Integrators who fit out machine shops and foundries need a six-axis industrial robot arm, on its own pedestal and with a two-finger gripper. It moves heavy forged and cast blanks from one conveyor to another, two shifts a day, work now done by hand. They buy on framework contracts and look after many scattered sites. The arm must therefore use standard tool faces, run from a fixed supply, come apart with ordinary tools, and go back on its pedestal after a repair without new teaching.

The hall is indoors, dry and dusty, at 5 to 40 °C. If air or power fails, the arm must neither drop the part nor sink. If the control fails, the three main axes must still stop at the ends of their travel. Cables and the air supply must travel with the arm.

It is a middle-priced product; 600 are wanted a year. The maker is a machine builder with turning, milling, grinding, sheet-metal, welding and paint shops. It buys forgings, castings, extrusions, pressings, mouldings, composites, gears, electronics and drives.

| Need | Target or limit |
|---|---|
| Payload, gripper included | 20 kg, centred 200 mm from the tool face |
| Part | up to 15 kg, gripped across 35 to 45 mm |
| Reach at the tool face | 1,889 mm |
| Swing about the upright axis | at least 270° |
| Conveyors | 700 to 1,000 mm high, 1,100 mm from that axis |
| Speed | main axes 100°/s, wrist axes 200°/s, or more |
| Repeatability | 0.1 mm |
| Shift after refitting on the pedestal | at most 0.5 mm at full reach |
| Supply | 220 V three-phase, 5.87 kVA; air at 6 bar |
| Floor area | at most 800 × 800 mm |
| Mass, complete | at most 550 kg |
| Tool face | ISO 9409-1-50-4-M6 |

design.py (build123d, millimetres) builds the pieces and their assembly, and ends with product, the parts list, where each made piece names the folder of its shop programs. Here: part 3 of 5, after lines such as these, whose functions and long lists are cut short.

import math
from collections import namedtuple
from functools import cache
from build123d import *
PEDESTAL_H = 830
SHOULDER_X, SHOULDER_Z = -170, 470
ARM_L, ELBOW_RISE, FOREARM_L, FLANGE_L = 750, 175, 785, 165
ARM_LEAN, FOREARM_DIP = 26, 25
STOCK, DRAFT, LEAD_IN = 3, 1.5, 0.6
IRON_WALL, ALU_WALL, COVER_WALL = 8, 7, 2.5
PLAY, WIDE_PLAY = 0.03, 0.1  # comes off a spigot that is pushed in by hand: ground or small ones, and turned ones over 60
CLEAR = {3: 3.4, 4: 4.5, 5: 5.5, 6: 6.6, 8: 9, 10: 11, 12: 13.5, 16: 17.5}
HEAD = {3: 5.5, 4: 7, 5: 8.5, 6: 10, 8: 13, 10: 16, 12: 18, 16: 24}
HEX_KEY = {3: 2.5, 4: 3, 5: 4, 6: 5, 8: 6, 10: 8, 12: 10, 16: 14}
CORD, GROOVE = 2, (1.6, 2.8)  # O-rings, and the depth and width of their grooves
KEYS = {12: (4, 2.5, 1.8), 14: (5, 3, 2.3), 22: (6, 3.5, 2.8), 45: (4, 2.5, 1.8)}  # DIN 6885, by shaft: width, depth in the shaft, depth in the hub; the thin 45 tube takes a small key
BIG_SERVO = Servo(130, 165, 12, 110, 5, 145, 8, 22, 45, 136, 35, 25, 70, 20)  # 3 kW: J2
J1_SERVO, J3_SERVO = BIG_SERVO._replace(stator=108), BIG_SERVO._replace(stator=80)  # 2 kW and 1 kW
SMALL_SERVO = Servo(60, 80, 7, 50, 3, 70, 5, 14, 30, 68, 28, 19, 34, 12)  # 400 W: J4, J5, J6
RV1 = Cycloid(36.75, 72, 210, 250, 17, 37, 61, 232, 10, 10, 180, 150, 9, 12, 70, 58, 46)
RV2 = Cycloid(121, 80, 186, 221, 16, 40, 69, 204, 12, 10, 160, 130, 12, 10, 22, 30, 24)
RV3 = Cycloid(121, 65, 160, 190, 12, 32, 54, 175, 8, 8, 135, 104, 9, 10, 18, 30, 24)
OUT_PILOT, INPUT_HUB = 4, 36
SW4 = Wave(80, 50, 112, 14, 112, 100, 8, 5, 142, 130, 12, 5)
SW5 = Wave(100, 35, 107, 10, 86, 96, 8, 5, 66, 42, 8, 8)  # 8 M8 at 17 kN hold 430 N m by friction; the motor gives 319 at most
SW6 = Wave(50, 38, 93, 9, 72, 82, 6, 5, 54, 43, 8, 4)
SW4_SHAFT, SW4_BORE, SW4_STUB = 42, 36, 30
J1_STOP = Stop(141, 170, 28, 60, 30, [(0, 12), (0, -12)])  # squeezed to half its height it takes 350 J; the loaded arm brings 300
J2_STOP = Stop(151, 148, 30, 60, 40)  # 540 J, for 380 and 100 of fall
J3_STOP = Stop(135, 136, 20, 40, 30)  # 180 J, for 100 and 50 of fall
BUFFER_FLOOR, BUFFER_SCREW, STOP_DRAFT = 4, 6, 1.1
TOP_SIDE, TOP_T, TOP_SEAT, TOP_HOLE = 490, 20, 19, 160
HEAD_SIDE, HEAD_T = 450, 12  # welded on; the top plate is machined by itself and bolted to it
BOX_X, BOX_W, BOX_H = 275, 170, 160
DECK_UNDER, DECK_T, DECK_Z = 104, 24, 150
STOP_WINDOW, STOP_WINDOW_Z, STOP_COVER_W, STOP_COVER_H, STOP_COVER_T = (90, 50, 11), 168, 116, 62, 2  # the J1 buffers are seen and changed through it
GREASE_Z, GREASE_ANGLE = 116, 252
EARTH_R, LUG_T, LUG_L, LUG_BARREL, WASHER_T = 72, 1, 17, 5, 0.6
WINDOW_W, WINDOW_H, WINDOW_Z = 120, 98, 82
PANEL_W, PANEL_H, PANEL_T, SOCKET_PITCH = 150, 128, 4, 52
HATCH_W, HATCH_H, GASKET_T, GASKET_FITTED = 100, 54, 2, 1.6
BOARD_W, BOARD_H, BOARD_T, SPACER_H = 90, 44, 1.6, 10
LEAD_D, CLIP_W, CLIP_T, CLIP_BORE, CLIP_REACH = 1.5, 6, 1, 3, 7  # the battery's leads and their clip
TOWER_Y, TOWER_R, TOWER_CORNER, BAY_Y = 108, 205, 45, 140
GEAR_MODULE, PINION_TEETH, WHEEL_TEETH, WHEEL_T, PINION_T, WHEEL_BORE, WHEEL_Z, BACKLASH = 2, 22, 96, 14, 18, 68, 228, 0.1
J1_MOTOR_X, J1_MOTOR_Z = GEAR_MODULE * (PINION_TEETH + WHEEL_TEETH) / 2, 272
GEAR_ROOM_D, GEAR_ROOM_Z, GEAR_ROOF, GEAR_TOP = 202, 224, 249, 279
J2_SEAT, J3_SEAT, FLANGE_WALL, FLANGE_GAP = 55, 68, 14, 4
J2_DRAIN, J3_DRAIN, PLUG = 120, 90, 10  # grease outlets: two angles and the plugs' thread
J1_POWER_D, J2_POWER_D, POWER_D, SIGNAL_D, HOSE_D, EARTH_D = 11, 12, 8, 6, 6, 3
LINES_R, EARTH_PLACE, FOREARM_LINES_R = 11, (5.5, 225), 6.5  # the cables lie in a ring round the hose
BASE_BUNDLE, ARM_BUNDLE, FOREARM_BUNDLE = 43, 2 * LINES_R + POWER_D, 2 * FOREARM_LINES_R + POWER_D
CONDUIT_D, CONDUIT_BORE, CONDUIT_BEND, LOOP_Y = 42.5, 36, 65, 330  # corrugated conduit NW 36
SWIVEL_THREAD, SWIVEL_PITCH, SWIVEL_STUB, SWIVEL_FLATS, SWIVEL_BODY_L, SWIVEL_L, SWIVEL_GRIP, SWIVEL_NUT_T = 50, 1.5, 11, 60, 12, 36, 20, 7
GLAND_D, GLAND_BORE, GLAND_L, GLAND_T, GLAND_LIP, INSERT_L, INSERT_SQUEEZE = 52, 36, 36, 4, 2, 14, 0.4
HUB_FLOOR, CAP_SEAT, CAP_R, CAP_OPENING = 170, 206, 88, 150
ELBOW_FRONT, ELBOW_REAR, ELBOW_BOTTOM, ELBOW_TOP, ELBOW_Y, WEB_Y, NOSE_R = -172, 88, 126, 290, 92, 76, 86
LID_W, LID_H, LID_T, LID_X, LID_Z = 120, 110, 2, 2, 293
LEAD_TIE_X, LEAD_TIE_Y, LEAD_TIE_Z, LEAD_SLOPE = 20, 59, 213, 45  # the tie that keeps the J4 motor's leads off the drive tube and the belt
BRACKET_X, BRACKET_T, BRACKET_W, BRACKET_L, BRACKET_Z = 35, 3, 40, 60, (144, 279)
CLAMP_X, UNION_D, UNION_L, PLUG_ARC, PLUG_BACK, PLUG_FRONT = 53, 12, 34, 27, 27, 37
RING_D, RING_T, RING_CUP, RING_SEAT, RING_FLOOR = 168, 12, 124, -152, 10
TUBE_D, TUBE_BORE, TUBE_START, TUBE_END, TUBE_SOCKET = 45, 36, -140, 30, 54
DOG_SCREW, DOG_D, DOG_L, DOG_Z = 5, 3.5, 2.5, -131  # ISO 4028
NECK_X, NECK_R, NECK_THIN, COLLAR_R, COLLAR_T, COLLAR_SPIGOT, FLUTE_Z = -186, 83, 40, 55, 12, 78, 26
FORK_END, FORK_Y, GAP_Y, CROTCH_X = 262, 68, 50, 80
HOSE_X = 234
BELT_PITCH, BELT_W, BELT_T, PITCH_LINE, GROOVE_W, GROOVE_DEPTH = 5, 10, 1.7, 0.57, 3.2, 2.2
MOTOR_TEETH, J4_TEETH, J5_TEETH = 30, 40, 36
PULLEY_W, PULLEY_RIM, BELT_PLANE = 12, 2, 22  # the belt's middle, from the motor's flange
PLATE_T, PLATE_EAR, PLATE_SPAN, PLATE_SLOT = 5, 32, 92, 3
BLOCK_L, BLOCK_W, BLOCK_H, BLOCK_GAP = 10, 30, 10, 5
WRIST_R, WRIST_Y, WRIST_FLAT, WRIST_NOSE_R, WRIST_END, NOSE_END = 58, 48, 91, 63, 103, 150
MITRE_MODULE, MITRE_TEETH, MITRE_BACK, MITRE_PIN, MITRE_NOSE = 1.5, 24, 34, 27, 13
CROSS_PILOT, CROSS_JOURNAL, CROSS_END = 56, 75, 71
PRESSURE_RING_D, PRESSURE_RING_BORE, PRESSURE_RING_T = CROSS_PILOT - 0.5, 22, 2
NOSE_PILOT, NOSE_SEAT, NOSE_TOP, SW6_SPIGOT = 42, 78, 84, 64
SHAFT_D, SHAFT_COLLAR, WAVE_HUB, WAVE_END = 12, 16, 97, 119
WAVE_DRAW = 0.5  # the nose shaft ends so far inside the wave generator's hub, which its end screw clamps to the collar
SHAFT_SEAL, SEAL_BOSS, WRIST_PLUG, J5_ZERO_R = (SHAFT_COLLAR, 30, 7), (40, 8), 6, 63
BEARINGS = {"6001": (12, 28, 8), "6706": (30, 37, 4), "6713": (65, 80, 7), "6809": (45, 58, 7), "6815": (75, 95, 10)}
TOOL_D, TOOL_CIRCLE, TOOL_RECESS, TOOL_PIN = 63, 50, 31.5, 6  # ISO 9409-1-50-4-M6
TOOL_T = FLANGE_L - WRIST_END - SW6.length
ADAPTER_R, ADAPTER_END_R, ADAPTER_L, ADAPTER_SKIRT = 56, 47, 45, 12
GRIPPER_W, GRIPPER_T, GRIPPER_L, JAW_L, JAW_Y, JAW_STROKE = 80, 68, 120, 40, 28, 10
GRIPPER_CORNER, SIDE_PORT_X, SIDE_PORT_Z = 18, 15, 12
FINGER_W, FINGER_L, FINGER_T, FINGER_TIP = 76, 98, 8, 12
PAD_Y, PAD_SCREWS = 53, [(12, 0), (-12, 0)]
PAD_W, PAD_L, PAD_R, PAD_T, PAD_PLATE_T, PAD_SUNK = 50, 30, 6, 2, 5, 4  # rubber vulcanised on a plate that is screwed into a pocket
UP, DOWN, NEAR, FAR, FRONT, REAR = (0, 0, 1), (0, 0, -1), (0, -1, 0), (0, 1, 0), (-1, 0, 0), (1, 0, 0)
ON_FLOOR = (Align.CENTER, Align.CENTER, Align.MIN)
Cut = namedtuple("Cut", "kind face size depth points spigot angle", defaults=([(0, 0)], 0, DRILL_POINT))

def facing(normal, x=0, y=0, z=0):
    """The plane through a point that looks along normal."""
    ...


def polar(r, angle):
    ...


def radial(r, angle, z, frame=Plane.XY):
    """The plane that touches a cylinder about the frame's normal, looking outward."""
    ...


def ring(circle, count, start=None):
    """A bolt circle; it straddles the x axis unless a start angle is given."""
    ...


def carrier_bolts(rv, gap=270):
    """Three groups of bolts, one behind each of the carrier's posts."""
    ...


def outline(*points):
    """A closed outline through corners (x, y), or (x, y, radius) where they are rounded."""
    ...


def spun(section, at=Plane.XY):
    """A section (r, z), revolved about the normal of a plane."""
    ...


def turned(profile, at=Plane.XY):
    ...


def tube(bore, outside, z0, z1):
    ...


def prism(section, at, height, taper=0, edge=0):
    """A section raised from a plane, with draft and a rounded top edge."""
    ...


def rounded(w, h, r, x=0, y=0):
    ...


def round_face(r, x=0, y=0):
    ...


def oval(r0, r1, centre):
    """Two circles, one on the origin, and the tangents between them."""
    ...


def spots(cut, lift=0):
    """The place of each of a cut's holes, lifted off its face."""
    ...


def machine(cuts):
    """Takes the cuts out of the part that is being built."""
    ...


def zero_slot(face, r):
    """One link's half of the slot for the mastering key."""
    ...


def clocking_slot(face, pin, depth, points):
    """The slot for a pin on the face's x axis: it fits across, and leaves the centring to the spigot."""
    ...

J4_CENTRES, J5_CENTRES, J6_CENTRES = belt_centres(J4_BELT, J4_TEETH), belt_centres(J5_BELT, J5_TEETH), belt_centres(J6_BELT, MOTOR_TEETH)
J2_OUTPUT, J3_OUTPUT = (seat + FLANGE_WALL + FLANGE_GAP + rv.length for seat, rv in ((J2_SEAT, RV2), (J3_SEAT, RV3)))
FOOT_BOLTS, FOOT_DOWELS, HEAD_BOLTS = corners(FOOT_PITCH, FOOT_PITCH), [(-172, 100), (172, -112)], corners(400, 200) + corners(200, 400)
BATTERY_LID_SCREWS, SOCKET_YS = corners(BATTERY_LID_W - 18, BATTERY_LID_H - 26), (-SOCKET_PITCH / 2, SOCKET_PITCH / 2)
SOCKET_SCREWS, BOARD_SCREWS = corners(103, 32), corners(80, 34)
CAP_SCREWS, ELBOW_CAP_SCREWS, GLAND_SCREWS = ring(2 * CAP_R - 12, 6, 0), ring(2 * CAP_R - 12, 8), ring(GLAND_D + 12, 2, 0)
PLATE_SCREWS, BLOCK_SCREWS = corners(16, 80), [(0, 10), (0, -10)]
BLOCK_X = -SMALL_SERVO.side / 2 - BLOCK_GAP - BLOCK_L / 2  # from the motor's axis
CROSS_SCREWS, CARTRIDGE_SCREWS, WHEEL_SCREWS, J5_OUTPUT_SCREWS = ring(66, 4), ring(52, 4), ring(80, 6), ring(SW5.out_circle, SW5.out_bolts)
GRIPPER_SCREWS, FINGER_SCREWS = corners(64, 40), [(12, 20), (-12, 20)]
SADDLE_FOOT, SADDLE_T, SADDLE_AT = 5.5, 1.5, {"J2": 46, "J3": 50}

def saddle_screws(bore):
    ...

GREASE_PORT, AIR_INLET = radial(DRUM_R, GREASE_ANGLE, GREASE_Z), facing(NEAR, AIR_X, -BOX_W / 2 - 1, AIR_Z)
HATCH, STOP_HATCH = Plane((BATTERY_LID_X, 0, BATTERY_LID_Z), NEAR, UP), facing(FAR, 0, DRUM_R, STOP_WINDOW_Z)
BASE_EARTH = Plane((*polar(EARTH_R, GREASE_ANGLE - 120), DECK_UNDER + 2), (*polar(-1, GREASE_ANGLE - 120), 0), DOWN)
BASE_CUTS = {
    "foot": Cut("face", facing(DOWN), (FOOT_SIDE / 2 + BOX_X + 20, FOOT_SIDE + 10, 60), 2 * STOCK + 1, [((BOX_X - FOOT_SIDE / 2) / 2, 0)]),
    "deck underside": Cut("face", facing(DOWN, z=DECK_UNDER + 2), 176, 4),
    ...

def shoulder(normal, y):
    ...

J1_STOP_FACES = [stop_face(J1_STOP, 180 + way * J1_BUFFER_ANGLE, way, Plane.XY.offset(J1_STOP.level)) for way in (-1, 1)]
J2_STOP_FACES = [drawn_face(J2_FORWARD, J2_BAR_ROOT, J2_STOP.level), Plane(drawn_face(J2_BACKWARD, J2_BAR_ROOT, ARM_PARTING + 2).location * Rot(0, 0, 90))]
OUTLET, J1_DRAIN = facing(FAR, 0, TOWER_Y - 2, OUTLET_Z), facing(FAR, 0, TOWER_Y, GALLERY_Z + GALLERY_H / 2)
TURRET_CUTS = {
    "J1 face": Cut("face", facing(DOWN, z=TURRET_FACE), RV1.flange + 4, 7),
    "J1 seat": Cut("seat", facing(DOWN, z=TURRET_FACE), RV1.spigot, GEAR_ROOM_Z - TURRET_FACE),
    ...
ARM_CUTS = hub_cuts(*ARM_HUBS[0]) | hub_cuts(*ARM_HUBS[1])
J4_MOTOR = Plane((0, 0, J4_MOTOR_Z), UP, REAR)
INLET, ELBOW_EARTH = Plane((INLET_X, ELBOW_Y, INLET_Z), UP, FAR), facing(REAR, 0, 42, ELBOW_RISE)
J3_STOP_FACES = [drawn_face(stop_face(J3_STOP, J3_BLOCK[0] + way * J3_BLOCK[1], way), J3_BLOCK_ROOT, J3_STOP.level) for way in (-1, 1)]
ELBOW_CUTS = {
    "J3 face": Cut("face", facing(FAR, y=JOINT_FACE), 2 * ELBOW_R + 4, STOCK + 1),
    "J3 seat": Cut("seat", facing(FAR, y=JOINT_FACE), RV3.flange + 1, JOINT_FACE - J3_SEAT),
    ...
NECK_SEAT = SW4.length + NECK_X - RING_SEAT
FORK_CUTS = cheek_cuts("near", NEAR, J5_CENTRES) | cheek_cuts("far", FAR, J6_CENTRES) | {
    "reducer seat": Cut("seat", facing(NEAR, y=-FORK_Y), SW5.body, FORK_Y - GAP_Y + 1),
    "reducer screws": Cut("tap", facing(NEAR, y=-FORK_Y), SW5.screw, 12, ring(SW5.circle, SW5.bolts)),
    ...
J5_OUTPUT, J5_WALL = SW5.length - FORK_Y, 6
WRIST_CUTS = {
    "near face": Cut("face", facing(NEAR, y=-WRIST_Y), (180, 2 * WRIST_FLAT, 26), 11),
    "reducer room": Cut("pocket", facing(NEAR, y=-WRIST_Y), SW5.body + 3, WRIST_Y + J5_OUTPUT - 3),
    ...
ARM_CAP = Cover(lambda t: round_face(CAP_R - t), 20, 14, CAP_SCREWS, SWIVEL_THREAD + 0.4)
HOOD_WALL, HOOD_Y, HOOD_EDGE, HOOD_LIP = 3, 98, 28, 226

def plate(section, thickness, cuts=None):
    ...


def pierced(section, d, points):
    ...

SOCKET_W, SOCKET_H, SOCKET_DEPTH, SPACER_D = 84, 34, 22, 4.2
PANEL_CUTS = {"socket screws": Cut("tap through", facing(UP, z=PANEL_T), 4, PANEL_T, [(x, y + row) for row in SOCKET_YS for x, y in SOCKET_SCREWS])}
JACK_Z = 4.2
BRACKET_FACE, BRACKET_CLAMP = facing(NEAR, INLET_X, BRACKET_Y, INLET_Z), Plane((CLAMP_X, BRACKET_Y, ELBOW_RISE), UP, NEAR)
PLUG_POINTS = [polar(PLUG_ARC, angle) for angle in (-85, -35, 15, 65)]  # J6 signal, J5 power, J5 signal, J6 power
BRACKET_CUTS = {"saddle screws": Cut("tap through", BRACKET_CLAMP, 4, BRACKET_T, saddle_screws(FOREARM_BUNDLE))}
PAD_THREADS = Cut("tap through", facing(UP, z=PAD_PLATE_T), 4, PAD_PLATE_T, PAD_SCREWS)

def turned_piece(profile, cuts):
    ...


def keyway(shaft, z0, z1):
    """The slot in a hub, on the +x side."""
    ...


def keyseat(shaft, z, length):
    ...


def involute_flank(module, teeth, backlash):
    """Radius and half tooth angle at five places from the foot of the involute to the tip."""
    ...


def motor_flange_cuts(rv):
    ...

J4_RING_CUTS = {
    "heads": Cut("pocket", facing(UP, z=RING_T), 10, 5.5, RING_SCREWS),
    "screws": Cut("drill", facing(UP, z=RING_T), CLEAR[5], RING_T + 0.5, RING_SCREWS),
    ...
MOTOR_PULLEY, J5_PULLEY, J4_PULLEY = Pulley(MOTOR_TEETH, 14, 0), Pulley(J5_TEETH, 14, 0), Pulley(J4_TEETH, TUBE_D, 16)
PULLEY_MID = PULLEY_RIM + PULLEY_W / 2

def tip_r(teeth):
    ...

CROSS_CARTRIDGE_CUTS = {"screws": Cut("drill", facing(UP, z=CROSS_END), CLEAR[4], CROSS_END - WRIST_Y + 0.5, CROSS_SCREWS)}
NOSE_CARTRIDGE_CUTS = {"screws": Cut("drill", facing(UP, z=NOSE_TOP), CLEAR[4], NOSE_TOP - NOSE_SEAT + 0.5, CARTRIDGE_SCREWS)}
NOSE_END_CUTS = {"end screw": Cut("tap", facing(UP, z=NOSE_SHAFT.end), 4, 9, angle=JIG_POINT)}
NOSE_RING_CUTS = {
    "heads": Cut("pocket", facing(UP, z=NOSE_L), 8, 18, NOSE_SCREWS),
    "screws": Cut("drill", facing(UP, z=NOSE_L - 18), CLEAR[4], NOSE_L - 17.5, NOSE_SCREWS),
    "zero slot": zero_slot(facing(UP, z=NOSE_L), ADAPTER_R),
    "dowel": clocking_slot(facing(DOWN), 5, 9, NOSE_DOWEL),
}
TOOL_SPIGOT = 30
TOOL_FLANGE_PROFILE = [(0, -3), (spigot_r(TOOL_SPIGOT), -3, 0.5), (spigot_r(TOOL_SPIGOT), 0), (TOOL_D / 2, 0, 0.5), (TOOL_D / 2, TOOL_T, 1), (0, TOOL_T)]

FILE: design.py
TOOL_FLANGE_CUTS = {
    "recess": Cut("seat", facing(UP, z=TOOL_T), TOOL_RECESS, 6),
    "heads": Cut("pocket", facing(UP, z=TOOL_T), 8, 7, ring(SW6.out_circle, SW6.out_bolts)),
    "screws": Cut("drill", facing(UP, z=TOOL_T - 7), CLEAR[4], TOOL_T - 6.5, ring(SW6.out_circle, SW6.out_bolts)),
    "tool screws": Cut("tap", facing(UP, z=TOOL_T), 6, 12, ring(TOOL_CIRCLE, 4)),
    "pin": Cut("ream", facing(UP, z=TOOL_T), TOOL_PIN + 0.01, 7, [(TOOL_CIRCLE / 2, 0)]),  # 6 H7, for a loose pin
}


def make_tool_flange():
    return turned_piece(TOOL_FLANGE_PROFILE, TOOL_FLANGE_CUTS)


ADAPTER_PROFILE = [(15, 0), (TOOL_D / 2 + PLAY, 0), (TOOL_D / 2 + PLAY, -ADAPTER_SKIRT, LEAD_IN), (ADAPTER_R, -ADAPTER_SKIRT, 1), (ADAPTER_R, 6), (ADAPTER_END_R, ADAPTER_L), (15, ADAPTER_L, 0.5)]
ADAPTER_CUTS = {
    "heads": Cut("pocket", facing(UP, z=ADAPTER_L), 11, 30, ring(TOOL_CIRCLE, 4)),
    "screws": Cut("drill", facing(UP, z=ADAPTER_L - 30), CLEAR[6], ADAPTER_L - 29.5, ring(TOOL_CIRCLE, 4)),
    "gripper screws": Cut("tap", facing(UP, z=ADAPTER_L), 6, 13, GRIPPER_SCREWS),
    "pin": clocking_slot(facing(DOWN), TOOL_PIN, 7.3, [(TOOL_CIRCLE / 2, 0)]),  # its floor keeps the loose pin in
    "zero slot": zero_slot(facing(DOWN, z=-ADAPTER_SKIRT), ADAPTER_R),
}


def make_gripper_adapter():
    return turned_piece(ADAPTER_PROFILE, ADAPTER_CUTS)


# ================================================================ Bought parts


def ground_r(d):
    return (d - PLAY) / 2


def hexagon(across_flats):
    return outline(*ring(across_flats / math.cos(math.pi / 6), 6, 0))


@cache
def make_screw(standard, d, length):
    """ISO 4762 cap screw, DIN 7984 low head, ISO 7380 button head, or a set screw with a flat point (ISO 4026) or a dog point (ISO 4028)."""
    r = d / 2
    tip = [(ground_r(DOG_D), -length, 0.3), (ground_r(DOG_D), DOG_L - length), (r, DOG_L - length)] if standard == "ISO4028" else [(r, -length, 0.5)]
    head, top, key = {
        "ISO4762": ([(HEAD[d] / 2, 0), (HEAD[d] / 2, d, d / 10)], d, HEX_KEY[d]),
        "DIN7984": ([(HEAD[d] / 2, 0), (HEAD[d] / 2, 0.625 * d, d / 10)], 0.625 * d, 0.625 * d),
        "ISO7380": ([(0.95 * d, 0), (0.95 * d, 0.1 * d), (0.75 * d, 0.38 * d), (0.42 * d, 0.55 * d)], 0.55 * d, 0.625 * d),
    }.get(standard, ([], 0, r))
    with BuildPart() as part:
        add(turned([(0, -length), *tip, (r, 0), *head, (0, top)]))
        add(prism(hexagon(key), facing(DOWN, z=top), 0.5 * d), mode=Mode.SUBTRACT)
    return part.part


def make_lock_nut():
    return plate(pierced(hexagon(7), 4, [(0, 0)]), 3.2)


def make_pin(d, length):
    return turned([(0, 0), (d / 2, 0, d / 10), (d / 2, length, d / 10), (0, length)])


def make_key(shaft, z, length):
    seat = keyseat(shaft, z, length)
    return prism(rounded(*seat.size), seat.face.offset(-seat.depth), KEYS[shaft][0])


def make_bearing_ring(number, outer):
    bore, outside, width = BEARINGS[number]
    race = bore / 2 + 0.16 * (outside - bore)
    seat, race = (outside / 2, race + 0.02) if outer else (bore / 2, race)
    return turned([(seat, 0, 0.3), (race, 0), (race, width), (seat, width, 0.3)])


def make_unit_bearing(bore, outside, width):
    """A bearing inside a bought unit: both rings and the track between them."""
    a, d = bore / 2 + 0.02, outside / 2
    b, c, side = a + (d - a) / 3, d - (d - a) / 3, width / 5
    return turned([(a, 0), (b, 0), (b, side), (c, side), (c, 0), (d, 0), (d, width), (c, width), (c, width - side), (b, width - side), (b, width), (a, width)])


def make_lip_seal(bore, outside, width):
    a, b = bore / 2 - 0.4, outside / 2 + 0.15
    return turned([(a + 1, 0), (b, 0, 0.4), (b, width, 0.4), (b - 1.5, width), (b - 1.5, 1.5), (a + 2, 1.5), (a + 2, width - 1), (a, width - 1), (a, width - 2.5)])


def make_o_ring(mean_d):
    return spun(round_face(CORD / 2, mean_d / 2))


def servo_sizes(m):
    """The rotor's journal, the stator's bore and the width of a bearing."""
    return m.shaft + 3, round(0.56 * m.side), m.side // 10


def make_stator(m):
    journal, bore, _ = servo_sizes(m)
    with BuildPart() as part:
        with BuildSketch():
            Rectangle(m.side, m.side)
            Circle(m.corner / 2, mode=Mode.INTERSECT)
            with Locations(*ring(m.circle, 4)):
                Circle(CLEAR[m.screw] / 2, mode=Mode.SUBTRACT)
        extrude(amount=-m.flange)
        with BuildSketch():
            RegularPolygon(m.side / 2 - 1, 8, major_radius=False, rotation=22.5)
        extrude(amount=-m.stator)
        add(turned([(0, 0), (ground_r(m.pilot), 0), (ground_r(m.pilot), m.pilot_h, 0.5), (0, m.pilot_h)]))
        add(tube(0, bore, -m.stator, -2), mode=Mode.SUBTRACT)
        Hole(journal / 2 + 0.5)
    return part.part


MOTOR_SEAL = (servo_sizes(J1_SERVO)[0], 40, J1_SERVO.pilot_h)


def make_j1_stator():
    """Its face closes the gear case, so it has the maker's shaft seal."""
    with BuildPart() as part:
        add(make_stator(J1_SERVO))
        Cylinder(MOTOR_SEAL[1] / 2, MOTOR_SEAL[2], align=ON_FLOOR, mode=Mode.SUBTRACT)
    return part.part


def make_rotor(m):
    journal, bore, width = servo_sizes(m)
    shoulder_z, tail, core = m.pilot_h + 1, -m.stator - m.brake - m.encoder / 2, bore / 2 - 1
    front, back = -2.05 - width, width - m.stator + 0.05
    with BuildPart() as part:
        add(turned([(0, tail), (journal / 2, tail), (journal / 2, shoulder_z), (m.shaft / 2, shoulder_z), (m.shaft / 2, m.shaft_l, LEAD_IN), (0, m.shaft_l)]))
        add(tube(0, journal + 4, back, front))
        add(tube(0, 2 * core, back + 3, front - 3))  # magnets
        add(tube(0, 2 * core, -m.stator - 9, -m.stator - 5))  # brake disc
        add(make_key(m.shaft, m.shaft_l - 13, 22))
        if m.shaft > 20:
            add(tube(0, 6, m.shaft_l - 16, m.shaft_l), mode=Mode.SUBTRACT)
    return part.part


def plug_at(m, side):
    """The middle of the power plug (side 1) or the encoder plug (side -1)."""
    return Vector(0, side * (m.encoder_d + m.plug) / 2, -m.stator - m.brake - m.plug / 2 - 1)


def motor_plug(m, side):
    return prism(rounded(m.plug, m.plug - side, 2, 0, plug_at(m, side).Y), facing(UP, z=-m.stator - m.brake - m.plug - 2), m.plug + 2)


def make_brake(m):
    journal, bore, _ = servo_sizes(m)
    with BuildPart() as part:
        with BuildSketch(Plane.XY.offset(-m.stator)):
            RegularPolygon(m.side / 2 - 1.5, 8, major_radius=False, rotation=22.5)
            Circle(journal / 2 + 0.5, mode=Mode.SUBTRACT)
        extrude(amount=-m.brake)
        add(tube(0, bore - 1, -m.stator - 9.3, -m.stator), mode=Mode.SUBTRACT)
        add(motor_plug(m, 1))
    return part.part


def make_encoder(m):
    back = -m.stator - m.brake
    with BuildPart() as part:
        add(turned([(0, back), (m.encoder_d / 2, back), (m.encoder_d / 2, back - m.encoder, 2), (0, back - m.encoder)]))
        add(tube(0, servo_sizes(m)[0] + 1, back - m.encoder / 2 - 1, back), mode=Mode.SUBTRACT)
        add(motor_plug(m, -1))
    return part.part


def make_prop_label():
    """The warning to prop the arm, on the back of a motor's brake."""
    return plate(rounded(22, 50, 2), 0.5)


PINS, PIN_R, THROW, CRANK_D, CAM_D, POST_D, MAIN_W = 40, 3, 1.3, 14, 24, 20, 7
Stack = namedtuple("Stack", "pin_r crank_r a0 a1 b0 disc_t centre")


def stack(rv):
    """Inside a cycloidal reducer: the carrier's plates (a0 to a1, and from b0), with the discs and planets between them."""
    a0, b0 = (5 if rv.sun > INPUT_HUB else 0), rv.length - 23
    return Stack(rv.carrier / 2 + 5, (rv.carrier + rv.sun) / 4 - 1, a0, a0 + 10, b0, (b0 - a0 - 24) / 2, max(rv.sun, INPUT_HUB))


def crank_points(rv):
    return ring(2 * stack(rv).crank_r, 3, 270)


def post_points(rv):
    return ring(rv.carrier - 40, 3, 90)


def make_reducer_case(rv):
    s, r, big = stack(rv), ground_r(rv.spigot), rv.flange / 2
    groove = [(r, 6 - GROOVE[1] / 2), (r - GROOVE[0], 6 - GROOVE[1] / 2), (r - GROOVE[0], 6 + GROOVE[1] / 2), (r, 6 + GROOVE[1] / 2)]
    with BuildPart() as part:
        add(turned([(s.pin_r, 0), (r, 0, 1), *groove, (r, rv.z0), (big, rv.z0, 0.5), (big, rv.z1, 0.5), (r, rv.z1), (r, rv.case_l, 1), (s.pin_r, rv.case_l)]))
        with BuildSketch(Plane.XY.offset(s.a1)):
            with PolarLocations(s.pin_r, PINS, 180 / PINS):
                Circle(PIN_R)
        extrude(amount=s.b0 - s.a1)
        with Locations(*ring(rv.circle, rv.bolts)):
            Hole(CLEAR[rv.screw] / 2)
    return part.part


def carrier_threads(rv):
    return Cut("tap through", facing(UP, z=rv.length), rv.out_screw, 21, carrier_bolts(rv))


def make_carrier(rv):
    s, r = stack(rv), ground_r(rv.carrier)
    seat, a, b = rv.carrier / 2 - 4, s.a1 - MAIN_W - 0.03, s.b0 + MAIN_W + 0.03
    with BuildPart() as part:
        add(turned([(s.centre / 2 + 0.05, s.a0), (r, s.a0), (r, a), (seat, a), (seat, s.a1), (s.centre / 2 + 0.05, s.a1)]))
        add(turned([(rv.hollow / 2, s.b0), (seat, s.b0), (seat, b), (r, b), (r, rv.length, LEAD_IN), (rv.hollow / 2, rv.length)]))
        with BuildSketch(Plane.XY.offset(s.a1)):
            with Locations(*post_points(rv)):
                Circle(POST_D / 2)
        extrude(amount=s.b0 - s.a1)
        add([Pos(x, y) * tube(0, CRANK_D, s.a0, s.b0 + 8) for x, y in crank_points(rv)], mode=Mode.SUBTRACT)
        add(tube(rv.out_circle - 22 - GROOVE[1], rv.out_circle - 22 + GROOVE[1], rv.length - GROOVE[0], rv.length), mode=Mode.SUBTRACT)
        machine({"output": carrier_threads(rv), "grease ways": Cut("pocket", facing(UP, z=rv.length), 8, rv.length - s.b0, ring(2 * rv.port, 3, 270))})
    return part.part


def disc_places(rv):
    s = stack(rv)
    return [Pos(THROW, 0, s.a1 + 1), Pos(-THROW, 0, s.a1 + 2 + s.disc_t)]


def make_cycloid_disc(rv):
    # The lobes stop short of the pins
    s = stack(rv)
    tip = s.pin_r - PIN_R - THROW - 0.2
    with BuildPart() as part:
        with BuildSketch():
            Circle(tip)
            with PolarLocations(tip + 2.4, PINS - 1):
                Circle(2.4 + 2 * THROW, mode=Mode.SUBTRACT)
            for d, points in ((s.centre + 6, [(0, 0)]), (CAM_D, crank_points(rv)), (POST_D + 4, post_points(rv))):
                with Locations(*points):
                    Circle(d / 2, mode=Mode.SUBTRACT)
        extrude(amount=s.disc_t)
    return part.part


def make_crank(rv):
    s = stack(rv)
    with BuildPart() as part:
        add(tube(0, CRANK_D, s.a0, s.b0 + 8))
        add([place * tube(0, CAM_D, 0, s.disc_t) for place in disc_places(rv)])
        add(tube(0, 2 * s.crank_r - rv.sun - 0.4, s.b0 - 10, s.b0 - 2))  # planet
    return part.part


SHAFT_END = BIG_SERVO.shaft_l - FLANGE_WALL - FLANGE_GAP


def make_input_gear(rv):
    hub, bore, end = INPUT_HUB / 2, BIG_SERVO.shaft / 2, stack(rv).b0 - 2
    with BuildPart() as part:
        add(turned([(bore, -12, 0.5), (hub, -12, 1), (hub, SHAFT_END + 3, 2), (rv.sun / 2, SHAFT_END + 3), (rv.sun / 2, end), (3.3, end), (3.3, SHAFT_END), (bore, SHAFT_END)]))
        add(keyway(BIG_SERVO.shaft, -12, SHAFT_END), mode=Mode.SUBTRACT)
    return part.part


HUB_SEAT = DECK_Z + RV1.length - WHEEL_Z
HUB_THREADS = Cut("tap through", facing(DOWN, z=HUB_SEAT), 5, 9, WHEEL_SCREWS)


def make_input_hub():
    s, bore, pilot, roof = stack(RV1), RV1.hollow / 2, ground_r(WHEEL_BORE), HUB_SEAT + WHEEL_Z - GEAR_ROOF
    journal, _, width = BEARINGS["6713"]
    top = [(bore, roof - width), (journal / 2, roof - width, LEAD_IN), (journal / 2, roof), (pilot, roof, 0.3)]
    return turned_piece([*top, (pilot, HUB_SEAT), (45, HUB_SEAT), (45, s.a0 - 0.1), (RV1.sun / 2, s.a0 - 0.1), (RV1.sun / 2, s.b0 - 0.1), (bore, s.b0 - 0.1)], {"gear": HUB_THREADS})


def wave_threads(sw):
    return Cut("tap through", facing(UP, z=sw.length), sw.out_screw, 12, ring(sw.out_circle, sw.out_bolts))


SW4_THREADS = Cut("tap through", facing(DOWN), SW4.screw, 13, ring(SW4.circle, SW4.bolts))
SW4_ROLLER = (100, 116, 9)


def make_j4_circular_spline():
    r, race = ground_r(SW4.flange), SW4_ROLLER[0] / 2
    return turned_piece([(SW4_SHAFT / 2 + 0.03, 0), (r, 0, 1), (r, 33), (race + 2, 33), (race + 2, 34.95), (race, 34.95), (race, 44), (42, 44), (42, 8), (SW4_SHAFT / 2 + 0.03, 8)], {"mount": SW4_THREADS})


def make_j4_flexspline():
    r, race = ground_r(SW4.output), SW4_ROLLER[1] / 2
    return turned_piece([(17, SW4.length), (17, 45), (40.5, 45), (40.5, 10), (41.9, 10), (41.9, 45), (race - 2, 45), (race - 2, 44), (race, 44), (race, 34), (r, 34), (r, SW4.length, 1)], {"output": wave_threads(SW4)})


def make_j4_wave_generator():
    r, bore = ground_r(SW4_SHAFT), SW4_BORE / 2
    dog_holes = {angle: Cut("pocket", radial(r, angle, RING_SEAT - DOG_Z), DOG_D, 4) for angle in (180, 270)}
    return turned_piece([(bore, -SW4_STUB), (r, -SW4_STUB, LEAD_IN), (r, 8.1), (r + 4, 8.1), (r + 4, 11), (40.4, 11), (40.4, 23), (r, 23), (r, 44.9), (bore, 44.9)], dog_holes)


def roller_size(sw):
    return sw.output - 4, sw.output + 10, 7


def make_circular_spline(sw):
    """The housing of a cup-type unit: J5's has a cover for its input shaft, J6's a spigot."""
    body, flange, ring_r, race, end = ground_r(sw.body), ground_r(sw.flange), sw.output / 2 - 1, roller_size(sw)[1] / 2, sw.length - 6
    if sw is SW5:
        back = [(ring_r, -9), (7.03, -9), (7.03, -14), (36, -14, 1), (36, -sw.flange_t), (flange, -sw.flange_t, 0.5), (flange, 0), (body, 0)]
    else:
        back = [(ring_r, -5), (ground_r(SW6_SPIGOT), -5, 0.5), (ground_r(SW6_SPIGOT), 0), (flange, 0), (flange, sw.flange_t, 0.5), (body, sw.flange_t)]
    with BuildPart() as part:
        add(turned([*back, (body, end, 1), (race, end), (race, end - 8), (ring_r, end - 8)]))
        with Locations(*ring(sw.circle, sw.bolts)):
            Hole(CLEAR[sw.screw] / 2)
    return part.part


def make_flexspline(sw):
    r, cup, race, floor, rim = ground_r(sw.output), sw.output / 2 - 1.1, roller_size(sw)[0] / 2, sw.length - 14, sw.length - 42
    profile = [(0, floor - 1), (cup - 1.5, floor - 1), (cup - 1.5, rim), (cup, rim), (cup, floor - 0.05), (race, floor - 0.05), (race, floor + 7.05), (r, floor + 7.05), (r, sw.length, 0.5)]
    return turned_piece([*profile, (TOOL_SPIGOT / 2, sw.length, 0.5), (TOOL_SPIGOT / 2, sw.length - 4), (0, sw.length - 4)], {"output": wave_threads(sw)})


def make_j5_wave_generator():
    end = -BELT_PLANE - PULLEY_MID
    with BuildPart() as part:
        add(turned([(0, end), (7, end, LEAD_IN), (7, -8.9), (12, -8.9), (12, -6), (SW5.output / 2 - 2.65, -6), (SW5.output / 2 - 2.65, 4), (0, 4)]))
        add(make_key(J5_PULLEY.bore, -BELT_PLANE, 12))
    return part.part


def make_j6_wave_generator():
    with BuildPart() as part:
        add(turned([(SHAFT_D / 2, WAVE_HUB - WRIST_END, 0.5), (11, WAVE_HUB - WRIST_END), (11, WAVE_END - WRIST_END), (SHAFT_D / 2, WAVE_END - WRIST_END)]))
        add(tube(20, SW6.output - 5.3, -3, 6))
        add(keyway(SHAFT_D, -10, 20), mode=Mode.SUBTRACT)
    return part.part


def make_belt(teeth, centres):
    # The belt's back, lying on both pulleys; its teeth are left off
    with BuildPart() as part:
        with BuildSketch():
            add(oval(tip_r(MOTOR_TEETH) + BELT_T, tip_r(teeth) + BELT_T, (-centres, 0)))
            add(oval(tip_r(MOTOR_TEETH) + 0.02, tip_r(teeth) + 0.02, (-centres, 0)), mode=Mode.SUBTRACT)
        extrude(amount=BELT_W / 2, both=True)
    return part.part


def make_mitre_gear():
    """A straight bevel gear with its apex at the origin."""
    pitch, slant, small = MITRE_MODULE * MITRE_TEETH / 2, math.sqrt(0.5), 0.72
    cone = pitch / slant
    on_back = lambda height, across=0: Vector(pitch + height * slant, across, pitch - height * slant)
    tip, heel = on_back(MITRE_MODULE), on_back(-2 * MITRE_MODULE)
    half = 180 / MITRE_TEETH * slant
    flank = [polar(r, half - angle) for r, angle in involute_flank(MITRE_MODULE, MITRE_TEETH / slant, BACKLASH)]
    gap = [on_back(x - cone, y) for x, y in [*flank, (cone + 2 * MITRE_MODULE, 0), *[(x, -y) for x, y in reversed(flank)]]]
    cut = Solid.make_loft([Wire.make_polygon([p * f for p in gap]) for f in (0.6, 1.05)], ruled=True)
    with BuildPart() as part:
        add(turned([
            (SHAFT_D / 2, heel.Z * small), (heel.X * small, heel.Z * small), (tip.X * small, tip.Z * small), (tip.X, tip.Z), (heel.X, heel.Z),
            (12, heel.Z), (12, MITRE_BACK - 1), (SHAFT_COLLAR / 2, MITRE_BACK - 1), (SHAFT_COLLAR / 2, MITRE_BACK), (SHAFT_D / 2, MITRE_BACK, 0.4),
        ]))
        add([Rot(0, 0, 360 * (k + 0.25) / MITRE_TEETH) * cut for k in range(MITRE_TEETH)], mode=Mode.SUBTRACT)
        add(prism(round_face(2), facing(REAR, -13, 0, MITRE_PIN), 26), mode=Mode.SUBTRACT)
    return part.part


def make_buffer(stop):
    # Polyurethane on a steel plate that the screws clamp, drawn as one solid
    with BuildPart() as part:
        add(prism(rounded(stop.width, stop.length, 3), Plane.XY, stop.height, 0, 2))
        with Locations(*[(x, y, stop.height) for x, y in stop.screws]):
            CounterBoreHole(CLEAR[BUFFER_SCREW] / 2, HEAD[BUFFER_SCREW] / 2 + 0.5, stop.height - BUFFER_FLOOR)
    return part.part


def swivel_race(play):
    """The collar by which the socket turns captive in the body."""
    neck, collar = CONDUIT_BORE / 2 + 3 + play, CONDUIT_BORE / 2 + 7 + play
    return [(collar, 3 - play), (collar, 8 + play), (neck, 8 + play), (neck, SWIVEL_BODY_L + 0.2 - play)]


def make_swivel_body():
    # Its face seal and the seal round the collar are left off
    bore, thread = CONDUIT_BORE / 2, SWIVEL_THREAD / 2
    race = swivel_race(0.2)
    with BuildPart() as part:
        add(plate(pierced(hexagon(SWIVEL_FLATS), SWIVEL_THREAD + 4, [(0, 0)]), SWIVEL_NUT_T))
        add(turned([(bore, -SWIVEL_STUB, 3), (bore, race[0][1]), *race, (thread + 4, SWIVEL_BODY_L, 1), (thread + 4, 0), (thread, 0), (thread, -SWIVEL_STUB, 1)]))
    return part.part


def make_swivel_socket():
    """Its clamp locks in the conduit's corrugations."""
    bore, mouth, floor, race = CONDUIT_BORE / 2, CONDUIT_D / 2, SWIVEL_L - SWIVEL_GRIP, swivel_race(0)
    return turned([(bore, race[0][1]), *race, (GLAND_D / 2, race[-1][1], 1), (GLAND_D / 2, SWIVEL_L, 1), (mouth, SWIVEL_L, 1), (mouth, floor), (bore, floor)])


def make_swivel_nut():
    return plate(pierced(hexagon(SWIVEL_FLATS), SWIVEL_THREAD, [(0, 0)]), SWIVEL_NUT_T)


GLAND_SOCKET = INSERT_L + 2 * GLAND_LIP


def make_cable_gland():
    """Its halves squeeze the insert between two lips, and clamp the conduit's end."""
    lip, room, socket = GLAND_BORE / 2 - GLAND_LIP, GLAND_BORE / 2, CONDUIT_D / 2
    bore = [(lip, 0), (lip, GLAND_LIP), (room, GLAND_LIP), (room, GLAND_LIP + INSERT_L), (lip, GLAND_LIP + INSERT_L), (lip, GLAND_SOCKET), (socket, GLAND_SOCKET), (socket, GLAND_L)]
    with BuildPart() as part:
        add(plate(pierced(rounded(GLAND_D + 24, GLAND_D + 1, GLAND_D / 2), CLEAR[4], GLAND_SCREWS), GLAND_T))
        Cylinder(GLAND_D / 2, GLAND_L, align=ON_FLOOR)
        add(turned([(0, 0), *bore, (0, GLAND_L)]), mode=Mode.SUBTRACT)
    return part.part


def make_gland_insert():
    """It grips four power cables, four encoder cables, the air hose and the earth lead, each in a hole under its size."""
    with BuildPart() as part:
        Cylinder((GLAND_BORE + INSERT_SQUEEZE) / 2, INSERT_L)
        for d, points in ((POWER_D, ring(2 * LINES_R, 4, 0)), (SIGNAL_D, ring(2 * LINES_R, 4)), (HOSE_D, [(0, 0)]), (EARTH_D, [polar(*EARTH_PLACE)])):
            with Locations(*points):
                Hole((d - INSERT_SQUEEZE) / 2)
    return part.part


def make_conduit(cap, gland):
    """It keeps its shape as the joint turns: one end is fast in the gland, the other in the socket of the cap's swivel, on the axis."""
    # The corrugations are left off
    span = (gland.position - cap.position).cross(Vector(FAR)).length
    start = CAP_SEAT + ARM_CAP.height + SWIVEL_L - SWIVEL_GRIP
    with BuildPart() as part:
        with BuildLine() as path:
            FilletPolyline((0, start), (0, LOOP_Y), (span, LOOP_Y), (span, gland.position.Y + GLAND_SOCKET), radius=CONDUIT_BEND)
        with BuildSketch(facing(FAR, y=start)):
            Circle(CONDUIT_D / 2)
            Circle(CONDUIT_BORE / 2, mode=Mode.SUBTRACT)
        sweep(path=path.wire())
    return part.part


Tie = namedtuple("Tie", "bore wall tip")  # the loop, and how far its stud begins and ends from the loop's middle
NECK_TIE, TURRET_TIE = Tie(FOREARM_BUNDLE, NECK_THIN - ALU_WALL + 0.2, NECK_THIN), Tie(BASE_BUNDLE, TOWER_Y - IRON_WALL, TOWER_Y - 0.5)
LEAD_TIE = Tie(POWER_D + SIGNAL_D, ELBOW_Y - ALU_WALL - LEAD_TIE_Y, ELBOW_Y - LEAD_TIE_Y)


def make_cable_tie(tie):
    with BuildPart() as part:
        add(tube(tie.bore, tie.bore + 3, -5, 5))
        add(turned([(0, tie.bore / 2 + 0.5), (4, tie.bore / 2 + 0.5), (4, tie.wall), (3, tie.wall), (3, tie.tip, 0.5), (0, tie.tip)], facing(REAR)))
    return part.part


CLIP_EYE = Vector(CLIP_REACH, 0, CLIP_T + CLIP_BORE / 2)


def make_lead_clip():
    with BuildPart() as part:
        with BuildSketch(Plane.XZ):
            with Locations((-CLIP_W / 2, 0)):
                Rectangle(CLIP_W / 2 + CLIP_REACH, CLIP_T, align=Align.MIN)
            with Locations((CLIP_EYE.X, CLIP_EYE.Z)):
                Circle(CLIP_EYE.Z)
                Circle(CLIP_BORE / 2, mode=Mode.SUBTRACT)
        extrude(amount=CLIP_W / 2, both=True)
        Hole(CLEAR[3] / 2)
    return part.part


def make_earth_lug():
    with BuildPart() as part:
        add(plate(pierced(oval(5, 3, (9, 0)), 5.3, [(0, 0)]), LUG_T))
        add(prism(rounded(LUG_BARREL, LUG_BARREL, 2), facing(REAR, 8, 0, LUG_BARREL / 2), LUG_L - 8))
    return part.part


def through_bracket(neck, body, back, front, bore=0):
    """A round body through the bracket's flange, with a collar on one side and a thread for its nut on the other."""
    r = body / 2
    return turned([(bore / 2, -front), (r - 2, -front, 0.5), (r - 2, 6 - front), (r, 8 - front), (r, -BRACKET_T), (neck / 2, -BRACKET_T), (neck / 2, back, 1), (bore / 2, back)])


def make_forearm_plug(shell):
    # Socket and plug are drawn mated, as one solid
    return through_bracket(shell, shell + 4, PLUG_BACK, PLUG_FRONT)


def make_air_union():
    return through_bracket(UNION_D, UNION_D + 3, UNION_L / 2, UNION_L / 2, HOSE_D - 2)


def make_panel_nut(thread):
    return plate(pierced(hexagon(thread + 3), thread, [(0, 0)]), 4)


def make_saddle(bore):
    r = bore / 2
    with BuildPart() as part:
        with BuildSketch(Plane.XZ):
            SlotCenterToCenter(bore, bore + 2 * SADDLE_T, rotation=90)
            Rectangle(2 * (r + SADDLE_FOOT + 4), 2 * SADDLE_T)
            SlotCenterToCenter(bore, bore, rotation=90, mode=Mode.SUBTRACT)
        extrude(amount=5, both=True)
        split(bisect_by=Plane.XY)
        with Locations(*saddle_screws(bore)):
            Hole(CLEAR[4] / 2)
    return part.part


def make_connector():
    with BuildPart() as part:
        add(plate(pierced(rounded(113, 43, 4), CLEAR[4], SOCKET_SCREWS), 4))
        add(prism(rounded(93, 43, 5), Plane.XY, 29))
        add(prism(round_face(3), facing(REAR, -52, 0, 20), 104))  # pegs for the hood's lever
        add(prism(rounded(SOCKET_W, SOCKET_H, 2), Plane.XY.offset(-SOCKET_DEPTH), SOCKET_DEPTH))
        add(prism(rounded(SOCKET_W + 2, SOCKET_H + 2, 3), Plane.XY.offset(14), 15), mode=Mode.SUBTRACT)
        with Locations((0, 0, 14)):
            Box(76, 30, 10, align=ON_FLOOR)
            with GridLocations(7, 7, 10, 4):
                Cylinder(1.6, 10, align=ON_FLOOR, mode=Mode.SUBTRACT)
    return part.part


def make_fitting(thread, across_flats, bore):
    """A screw-in fitting with a taper thread, which seals before its hexagon seats."""
    with BuildPart() as part:
        add(turned([(0, -9), (thread / 2, -9, 0.8), (thread / 2, 14, 1), (0, 14)]))
        add(prism(hexagon(across_flats), Plane.XY.offset(1), 7))
        Hole(bore / 2)
    return part.part


GRIPPER_PORT, GRIPPER_FLOOR = Vector(-GRIPPER_W / 2 - 12, 0, 69), 14
JAW_THREADS = Cut("tap through", facing(NEAR, 0, -JAW_Y, 4), 8, 14, FINGER_SCREWS)
SIDE_PORTS = Cut("tap", facing(FAR, 0, GRIPPER_T / 2, SIDE_PORT_Z), 5, 7, [(SIDE_PORT_X, 0), (-SIDE_PORT_X, 0)])  # spare air ports, shut by screws


def jaw_guide(play):
    side = [(10 + play, 1), (10 + play, -6 + play), (16 + play, -6 + play), (16 + play, -14 - play)]
    return outline(*side, *[(-x, z) for x, z in reversed(side)])


def make_gripper_body():
    with BuildPart() as part:
        add(prism(rounded(GRIPPER_W, GRIPPER_T, GRIPPER_CORNER), Plane.XY, GRIPPER_L))
        for side in (1, -1):
            add(prism(jaw_guide(0.05), facing(NEAR, 0, 13 + side * 15, GRIPPER_L), 26), mode=Mode.SUBTRACT)
        with Locations(*[(x, y, GRIPPER_L) for x, y in GRIPPER_SCREWS]):
            CounterBoreHole(CLEAR[6] / 2, 5.5, GRIPPER_L - GRIPPER_FLOOR)
        add(prism(round_face(6), facing(REAR, *GRIPPER_PORT), 13))
        machine({"side ports": SIDE_PORTS})
    return part.part


def make_gripper_jaw():
    with BuildPart() as part:
        add(prism(jaw_guide(0), facing(NEAR, y=16 - JAW_Y), 16))
        add(prism(rounded(40, 16, 0, 0, 8 - JAW_Y), Plane.XY.offset(0.5), JAW_L))
        machine({"finger": JAW_THREADS})
    return part.part


# ================================================================ Places

BASE = Pos(0, 0, PEDESTAL_H)
ARM = BASE * Pos(SHOULDER_X, 0, SHOULDER_Z) * Rot(0, -ARM_LEAN, 0)
ELBOW = ARM * Pos(0, 0, ARM_L) * Rot(0, ARM_LEAN - FOREARM_DIP, 0)
FORK = ELBOW * Pos(-FOREARM_L, 0, ELBOW_RISE)
WRIST = FORK * Rot(0, FOREARM_DIP, 0)
FLIP = Rot(180, 0, 0)


def lift(z):
    return Pos(0, 0, z)


PANEL, BATTERY_LID = BASE * facing(REAR, BOX_X + GASKET_FITTED, 0, WINDOW_Z).location, BASE * HATCH.location * lift(GASKET_FITTED)
SOCKETS, UNDER_LID = [PANEL * Pos(0, y, PANEL_T) for y in SOCKET_YS], lift(-(GASKET_T + GASKET_FITTED) / 2)
BOARD = BATTERY_LID * lift(PANEL_T - SPACER_H) * FLIP
LEAD_CLIP = BOARD * Location((*BOARD_SCREWS[1], BOARD_T), -45)
J1_CASE = BASE * lift(DECK_Z + RV1.length) * FLIP
J1_CARRIER = J1_CASE * Rot(0, 0, 90 - GREASE_ANGLE)
J1_MOTOR = BASE * facing(DOWN, J1_MOTOR_X, 0, J1_MOTOR_Z).location
J1_ROTOR = J1_MOTOR * Rot(0, 0, 180 / PINION_TEETH)
J2_FLANGE, J3_FLANGE = BASE * shoulder(FAR, J2_SEAT).location, ELBOW * facing(FAR, y=J3_SEAT).location
J2_MOTOR, J3_MOTOR = J2_FLANGE * Rot(0, 0, 90), J3_FLANGE * Rot(0, 0, -90)
PROP_LABELS = [motor * Pos(-49, 0, -m.stator - m.brake) * FLIP for motor, m in ((J2_MOTOR, BIG_SERVO), (J3_MOTOR, J3_SERVO))]  # beside the encoder, away from the cables

J2_CASE, J3_CASE = (flange * lift(FLANGE_WALL + FLANGE_GAP) for flange in (J2_FLANGE, J3_FLANGE))
J2_CARRIER, J3_CARRIER = ARM * facing(FAR, y=J2_OUTPUT - RV2.length).location, ARM * facing(FAR, 0, J3_OUTPUT - RV3.length, ARM_L).location * Rot(0, 0, 180)
J4_RING, J4_UNIT, NECK = (ELBOW * facing(FRONT, x, 0, ELBOW_RISE).location for x in (ELBOW_FRONT, RING_SEAT, NECK_X))
J4_TUBE = ELBOW * Plane((0, 0, ELBOW_RISE), UP, REAR).location  # its key is up, under the lid
J5_UNIT, FAR_CHEEK = FORK * facing(NEAR, y=-FORK_Y).location * FLIP, FORK * facing(FAR, y=FORK_Y).location
BELT_MOTORS = [ELBOW * J4_MOTOR.location, FORK * facing(NEAR, J5_CENTRES, -FORK_Y).location, FORK * facing(FAR, J6_CENTRES, FORK_Y).location]
WRIST_STATORS = [BELT_MOTORS[0] * Rot(0, 0, 180), *BELT_MOTORS[1:]]  # J4's power plug is on the side of the inlet
CROSS, NOSE = WRIST * facing(FAR).location, WRIST * FLIP
J6_UNIT, TOOL = NOSE * lift(WRIST_END), NOSE * lift(FLANGE_L)
GRIPPER = TOOL * lift(ADAPTER_L)
JAWS = [GRIPPER * lift(GRIPPER_L) * Rot(0, 0, turn) for turn in (0, 180)]
DRIVING, DRIVEN = lift(BELT_PLANE - PULLEY_MID), lift(BELT_PLANE + PULLEY_MID) * FLIP
MOTOR_PULLEYS = [*(motor * DRIVING for motor in BELT_MOTORS), CROSS * lift(FORK_Y) * DRIVEN]
ARM_CAPS = [ARM * facing(FAR, 0, CAP_SEAT, z).location for z in (0, ARM_L)]
ARM_SADDLES = [ARM * ARM_CUTS[f"{joint} saddle screws"].face.location for joint in ("J2", "J3")]
J1_BUFFERS, J2_BUFFERS, J3_BUFFERS = ([frame * face.location for face in faces] for frame, faces in ((BASE, J1_STOP_FACES), (BASE, J2_STOP_FACES), (ELBOW, J3_STOP_FACES)))
SWIVELS, GLANDS = [cap * lift(ARM_CAP.height) for cap in ARM_CAPS], [BASE * OUTLET.location, ELBOW * INLET.location]
CONDUITS = [Plane((cap.position.X, 0, cap.position.Z), (gland.position - cap.position).project_to_plane(Plane.XZ), (gland.position - cap.position).cross(Vector(FAR))).location for cap, gland in zip(ARM_CAPS, GLANDS)]
EARTH_LUGS = [BASE * BASE_EARTH.location, *(ARM * ARM_CUTS[f"{joint} earth screw"].face.location for joint in ("J2", "J3")), ELBOW * ELBOW_EARTH.location]
AIR_FITTINGS, AIR_UNION = [FORK * Pos(HOSE_X, 0, COLLAR_R), BASE * AIR_INLET.location], ELBOW * BRACKET_FACE.location
FOREARM_PLUGS = [AIR_UNION * Pos(x, y) for x, y in PLUG_POINTS]
LINK_DOWELS = [frame * spots(cut, -cut.depth)[0] for frame, cut in ((ELBOW, ELBOW_CUTS["J4 ring dowel"]), (FORK, FORK_CUTS["neck dowel"]), (WRIST, WRIST_CUTS["nose dowel"]))]
DRAINS = [BASE * J1_DRAIN.location, J2_FLANGE * motor_flange_cuts(RV2)["drain"].face.location, J3_FLANGE * motor_flange_cuts(RV3)["drain"].face.location]
FINGERS = [jaw * JAW_THREADS.face.location for jaw in JAWS]
PAD_PLATES = [finger * Pos(0, PAD_Y, PAD_SUNK - PAD_PLATE_T) for finger in FINGERS]
WRIST_BEARINGS = [frame * lift(z) for frame, end in ((CROSS, CROSS_END), (NOSE, NOSE_TOP)) for z in (MITRE_BACK, end - BEARINGS["6001"][2])]
JACKS = [motor * facing(FRONT, BLOCK_X - BLOCK_L / 2, 0, JACK_Z).location for motor in BELT_MOTORS[1:]]


def into(frame, cut, grip):
    """Screws in a cut's holes, with their heads grip above its face."""
    return [frame * place for place in spots(cut, grip)]


def motor_screws(frame, m):
    return [frame * Pos(x, y, -m.flange) * FLIP for x, y in ring(m.circle, 4)]


def motor_bearings(frames, m):
    bearing = make_unit_bearing(*servo_sizes(m))
    return [frame * lift(z) * bearing for frame in frames for z in (-2 - servo_sizes(m)[2], -m.stator)]


def main_bearings(frame, rv):
    bearing = make_unit_bearing(rv.carrier - 8, 2 * stack(rv).pin_r, MAIN_W)
    return [frame * lift(z) * bearing for z in (stack(rv).a1 - MAIN_W, stack(rv).b0)]


def each(places, piece):
    return [place * piece for place in places]


KEY_SCREW = facing(REAR, 19, 0, PULLEY_MID).location  # an M4 x 10 set screw whose tip is on the key

# Every screw: standard, thread, length, places. Cap screws are class 12.9, low heads 10.9; those in joints and drives, and the set screws, go in with thread locker, the plugs with thread sealant.
SCREWS = {
    "Head bolt": ("ISO4762", 12, 30, [BASE * Pos(x, y, -TOP_SEAT - HEAD_T) * FLIP for x, y in HEAD_BOLTS]),
    "Foot bolt": ("ISO4762", 16, 40, into(BASE, BASE_CUTS["bolt seats"], 0)),
    "Panel screw": ("ISO7380", 4, 12, into(BASE, BASE_CUTS["panel screws"], GASKET_FITTED + PANEL_T)),
    "Battery lid screw": ("ISO7380", 4, 10, into(BASE, BASE_CUTS["battery lid screws"], GASKET_FITTED + PANEL_T)),
    "Stop cover screw": ("ISO7380", 4, 10, into(BASE, BASE_CUTS["stop cover screws"], STOP_COVER_T)),
    "Earth screw": ("ISO4762", 5, 8, [lug * lift(LUG_T + WASHER_T) for lug in EARTH_LUGS]),
    "Gland screw": ("ISO4762", 4, 10, [gland * Pos(x, y, GLAND_T) for gland in GLANDS for x, y in GLAND_SCREWS]),
    "Drain plug": ("ISO4026", PLUG, 12, [drain * lift(-0.5) for drain in DRAINS]),
    "Connector screw": ("ISO4762", 4, 8, into(PANEL, PANEL_CUTS["socket screws"], 4)),
    "Board screw": ("ISO4762", 3, 6, [BOARD * Pos(x, y, BOARD_T + CLIP_T * (k == 1)) for k, (x, y) in enumerate(BOARD_SCREWS)]),
    "Base saddle screw": ("ISO4762", 4, 8, into(BASE, BASE_CUTS["saddle screws"], SADDLE_T)),
    "J1 carrier bolt": ("ISO4762", 12, 60, into(BASE, BASE_CUTS["carrier bolts"], 0)),
    "J1 case bolt": ("ISO4762", 10, 35, into(BASE, TURRET_CUTS["J1 bolts"], RV1.z1 - RV1.z0)),
    "Centre gear screw": ("ISO4762", 5, 20, into(J1_CASE, HUB_THREADS, WHEEL_T)),
    "Pinion screw": ("ISO4762", 6, 12, [J1_ROTOR * lift(BIG_SERVO.shaft_l + 2)]),
    "J1 motor screw": ("ISO4762", 8, 25, motor_screws(J1_MOTOR, J1_SERVO)),
    "J2 motor screw": ("ISO4762", 8, 25, motor_screws(J2_MOTOR, BIG_SERVO)),
    "J2 case bolt": ("ISO4762", 10, 75, into(BASE, TURRET_CUTS["J2 bolts"], FLANGE_WALL + FLANGE_GAP + RV2.z1)),
    "J2 input screw": ("ISO4762", 6, 40, [J2_CASE * lift(stack(RV2).b0 - 2)]),
    "J2 carrier bolt": ("ISO4762", 10, 35, into(ARM, ARM_CUTS["J2 bolts"], 0)),
    "Hood screw": ("ISO4762", 4, 10, into(BASE, TURRET_CUTS["hood screws"], HOOD_WALL)),
    "Shoulder cover screw": ("ISO7380", 4, 10, into(BASE, TURRET_CUTS["cover screws"], COVER_WALL)),
    "Buffer screw": ("ISO4762", BUFFER_SCREW, 16, [place * Pos(x, y, BUFFER_FLOOR) for stop, places in ((J1_STOP, J1_BUFFERS), (J2_STOP, J2_BUFFERS), (J3_STOP, J3_BUFFERS)) for place in places for x, y in stop.screws]),
    "Grease plug": ("ISO4026", PLUG, 12, [*into(ARM, ARM_CUTS["J2 grease plug"], 0), *into(ARM, ARM_CUTS["J3 grease plug"], 0)]),
    "Arm saddle screw": ("ISO4762", 4, 8, [saddle * Pos(x, y, SADDLE_T) for saddle in ARM_SADDLES for x, y in saddle_screws(ARM_BUNDLE)]),
    "Arm cap screw": ("ISO7380", 4, 10, [cap * Pos(x, y, COVER_WALL) for cap in ARM_CAPS for x, y in CAP_SCREWS]),
    "J3 carrier bolt": ("ISO4762", 10, 35, into(ARM, ARM_CUTS["J3 bolts"], 0)),
    "J3 motor screw": ("ISO4762", 8, 25, motor_screws(J3_MOTOR, J3_SERVO)),
    "J3 case bolt": ("ISO4762", 8, 65, into(ELBOW, ELBOW_CUTS["J3 bolts"], FLANGE_WALL + FLANGE_GAP + RV3.z1)),
    "J3 input screw": ("ISO4762", 6, 25, [J3_CASE * lift(stack(RV3).b0 - 2)]),
    "Elbow cap screw": ("ISO7380", 4, 10, into(ELBOW, ELBOW_CUTS["cap screws"], COVER_WALL)),
    "Rear cover screw": ("ISO7380", 4, 10, into(ELBOW, ELBOW_CUTS["rear screws"], COVER_WALL)),
    "Lid screw": ("ISO7380", 4, 10, into(ELBOW, ELBOW_CUTS["lid screws"], LID_T)),
    "J4 ring screw": ("ISO4762", 5, 16, into(J4_RING, J4_RING_CUTS["heads"], -J4_RING_CUTS["heads"].depth)),
    "J4 spline screw": ("ISO4762", 5, 20, into(J4_UNIT, SW4_THREADS, RING_FLOOR)),
    "Tube set screw": ("ISO4028", DOG_SCREW, 8, [J4_TUBE * radial(ground_r(SW4_SHAFT) - DOG_L + 8, 90 * k, DOG_Z).location for k in range(2)]),
    "J4 set screw": ("ISO4026", 4, 5, [J4_TUBE * facing(REAR, TUBE_D / 2 + KEYS[TUBE_D][0] - KEYS[TUBE_D][1] + 5, 0, BELT_PLANE).location]),
    "Bracket screw": ("ISO4762", 4, 45, into(ELBOW, ELBOW_CUTS["bracket screws"], BRACKET_X + BRACKET_T)),
    "Bracket saddle screw": ("ISO4762", 4, 6, into(ELBOW, BRACKET_CUTS["saddle screws"], SADDLE_T)),
    "Key set screw": ("ISO4026", 4, 10, [place * KEY_SCREW for place in (*MOTOR_PULLEYS, J5_UNIT * FLIP * DRIVEN)]),
    **{f"J{4 + k} motor screw": ("ISO4762", 5, 12, motor_screws(motor, SMALL_SERVO)) for k, motor in enumerate(BELT_MOTORS)},
    **{f"J{4 + k} plate screw": ("ISO4762", 4, 12, [motor * Pos(x, y, PLATE_T) for x, y in PLATE_SCREWS]) for k, motor in enumerate(BELT_MOTORS)},
    **{f"J{5 + k} block screw": ("ISO4762", 4, 16, [motor * Pos(BLOCK_X, y, BLOCK_H) for _, y in BLOCK_SCREWS]) for k, motor in enumerate(BELT_MOTORS[1:])},
    "Tension screw": ("ISO4762", 4, 20, [jack * lift(20 - BLOCK_L - BLOCK_GAP) for jack in JACKS]),
    "Neck screw": ("ISO4762", 5, 20, into(J4_UNIT, wave_threads(SW4), FLUTE_Z - NECK_SEAT)),
    "Collar screw": ("ISO4762", 6, 25, into(FORK, FORK_CUTS["neck screws"], COLLAR_T)),
    "J5 spline screw": ("ISO4762", 5, 20, into(FORK, FORK_CUTS["reducer screws"], SW5.flange_t)),
    "J5 output screw": ("DIN7984", SW5.out_screw, 18, into(CROSS * lift(-FORK_Y), wave_threads(SW5), J5_WALL + PRESSURE_RING_T)),
    "Near cover screw": ("ISO7380", 4, 8, into(FORK, FORK_CUTS["near cover screws"], COVER_WALL)),
    "Far cover screw": ("ISO7380", 4, 8, into(FORK, FORK_CUTS["far cover screws"], COVER_WALL)),
    "Cross cartridge screw": ("ISO4762", 4, 30, into(CROSS, CROSS_CARTRIDGE_CUTS["screws"], 0)),
    "Nose cartridge screw": ("ISO4762", 4, 16, into(NOSE, NOSE_CARTRIDGE_CUTS["screws"], 0)),
    "J6 input screw": ("ISO7380", 4, 10, into(NOSE, NOSE_END_CUTS["end screw"], WAVE_DRAW + 2)),  # J6 input screw, thread lock
    "Wrist plug": ("ISO4026", WRIST_PLUG, 6, [place for port in ("inlet", "outlet") for place in into(WRIST, WRIST_CUTS[f"grease {port}"], -0.5)]),
    "J6 spline screw": ("ISO4762", 5, 20, into(WRIST, WRIST_CUTS["J6 screws"], SW6.flange_t)),
    "Nose ring screw": ("ISO4762", 4, 35, into(J6_UNIT, NOSE_RING_CUTS["screws"], 0)),
    "Flange screw": ("ISO4762", 4, 25, into(TOOL * lift(-TOOL_T), TOOL_FLANGE_CUTS["screws"], 0)),
    "Adapter screw": ("ISO4762", 6, 25, into(TOOL, ADAPTER_CUTS["screws"], 0)),
    "Gripper screw": ("ISO4762", 6, 25, into(TOOL, ADAPTER_CUTS["gripper screws"], GRIPPER_FLOOR)),
    "Port screw": ("ISO7380", 5, 6, into(GRIPPER, SIDE_PORTS, 0)),
    "Pad screw": ("ISO7380", 4, 8, [place for pad in PAD_PLATES for place in into(pad, PAD_THREADS, FINGER_T - PAD_SUNK)]),
    "Finger screw": ("ISO4762", 8, 20, [place for jaw in JAWS for place in into(jaw, JAW_THREADS, FINGER_T)]),
}


def screws(name):
    *size, places = SCREWS[name]
    return each(places, make_screw(*size))


# ================================================================ Harness

FRAMES = {"base": BASE, "turret": BASE, "upper arm": ARM, "elbow": ELBOW, "forearm": FORK}


def at(frame, *point):
    return (frame * Pos(*point)).position


def along(frame, way=UP):
    return at(frame, *way) - frame.position


def on(body, *points, bend=0):
    """Corners of a route; bend is the radius of a bundle's middle, and a single cable takes four diameters."""
    return [(body, at(FRAMES[body], *p), bend) for p in points]
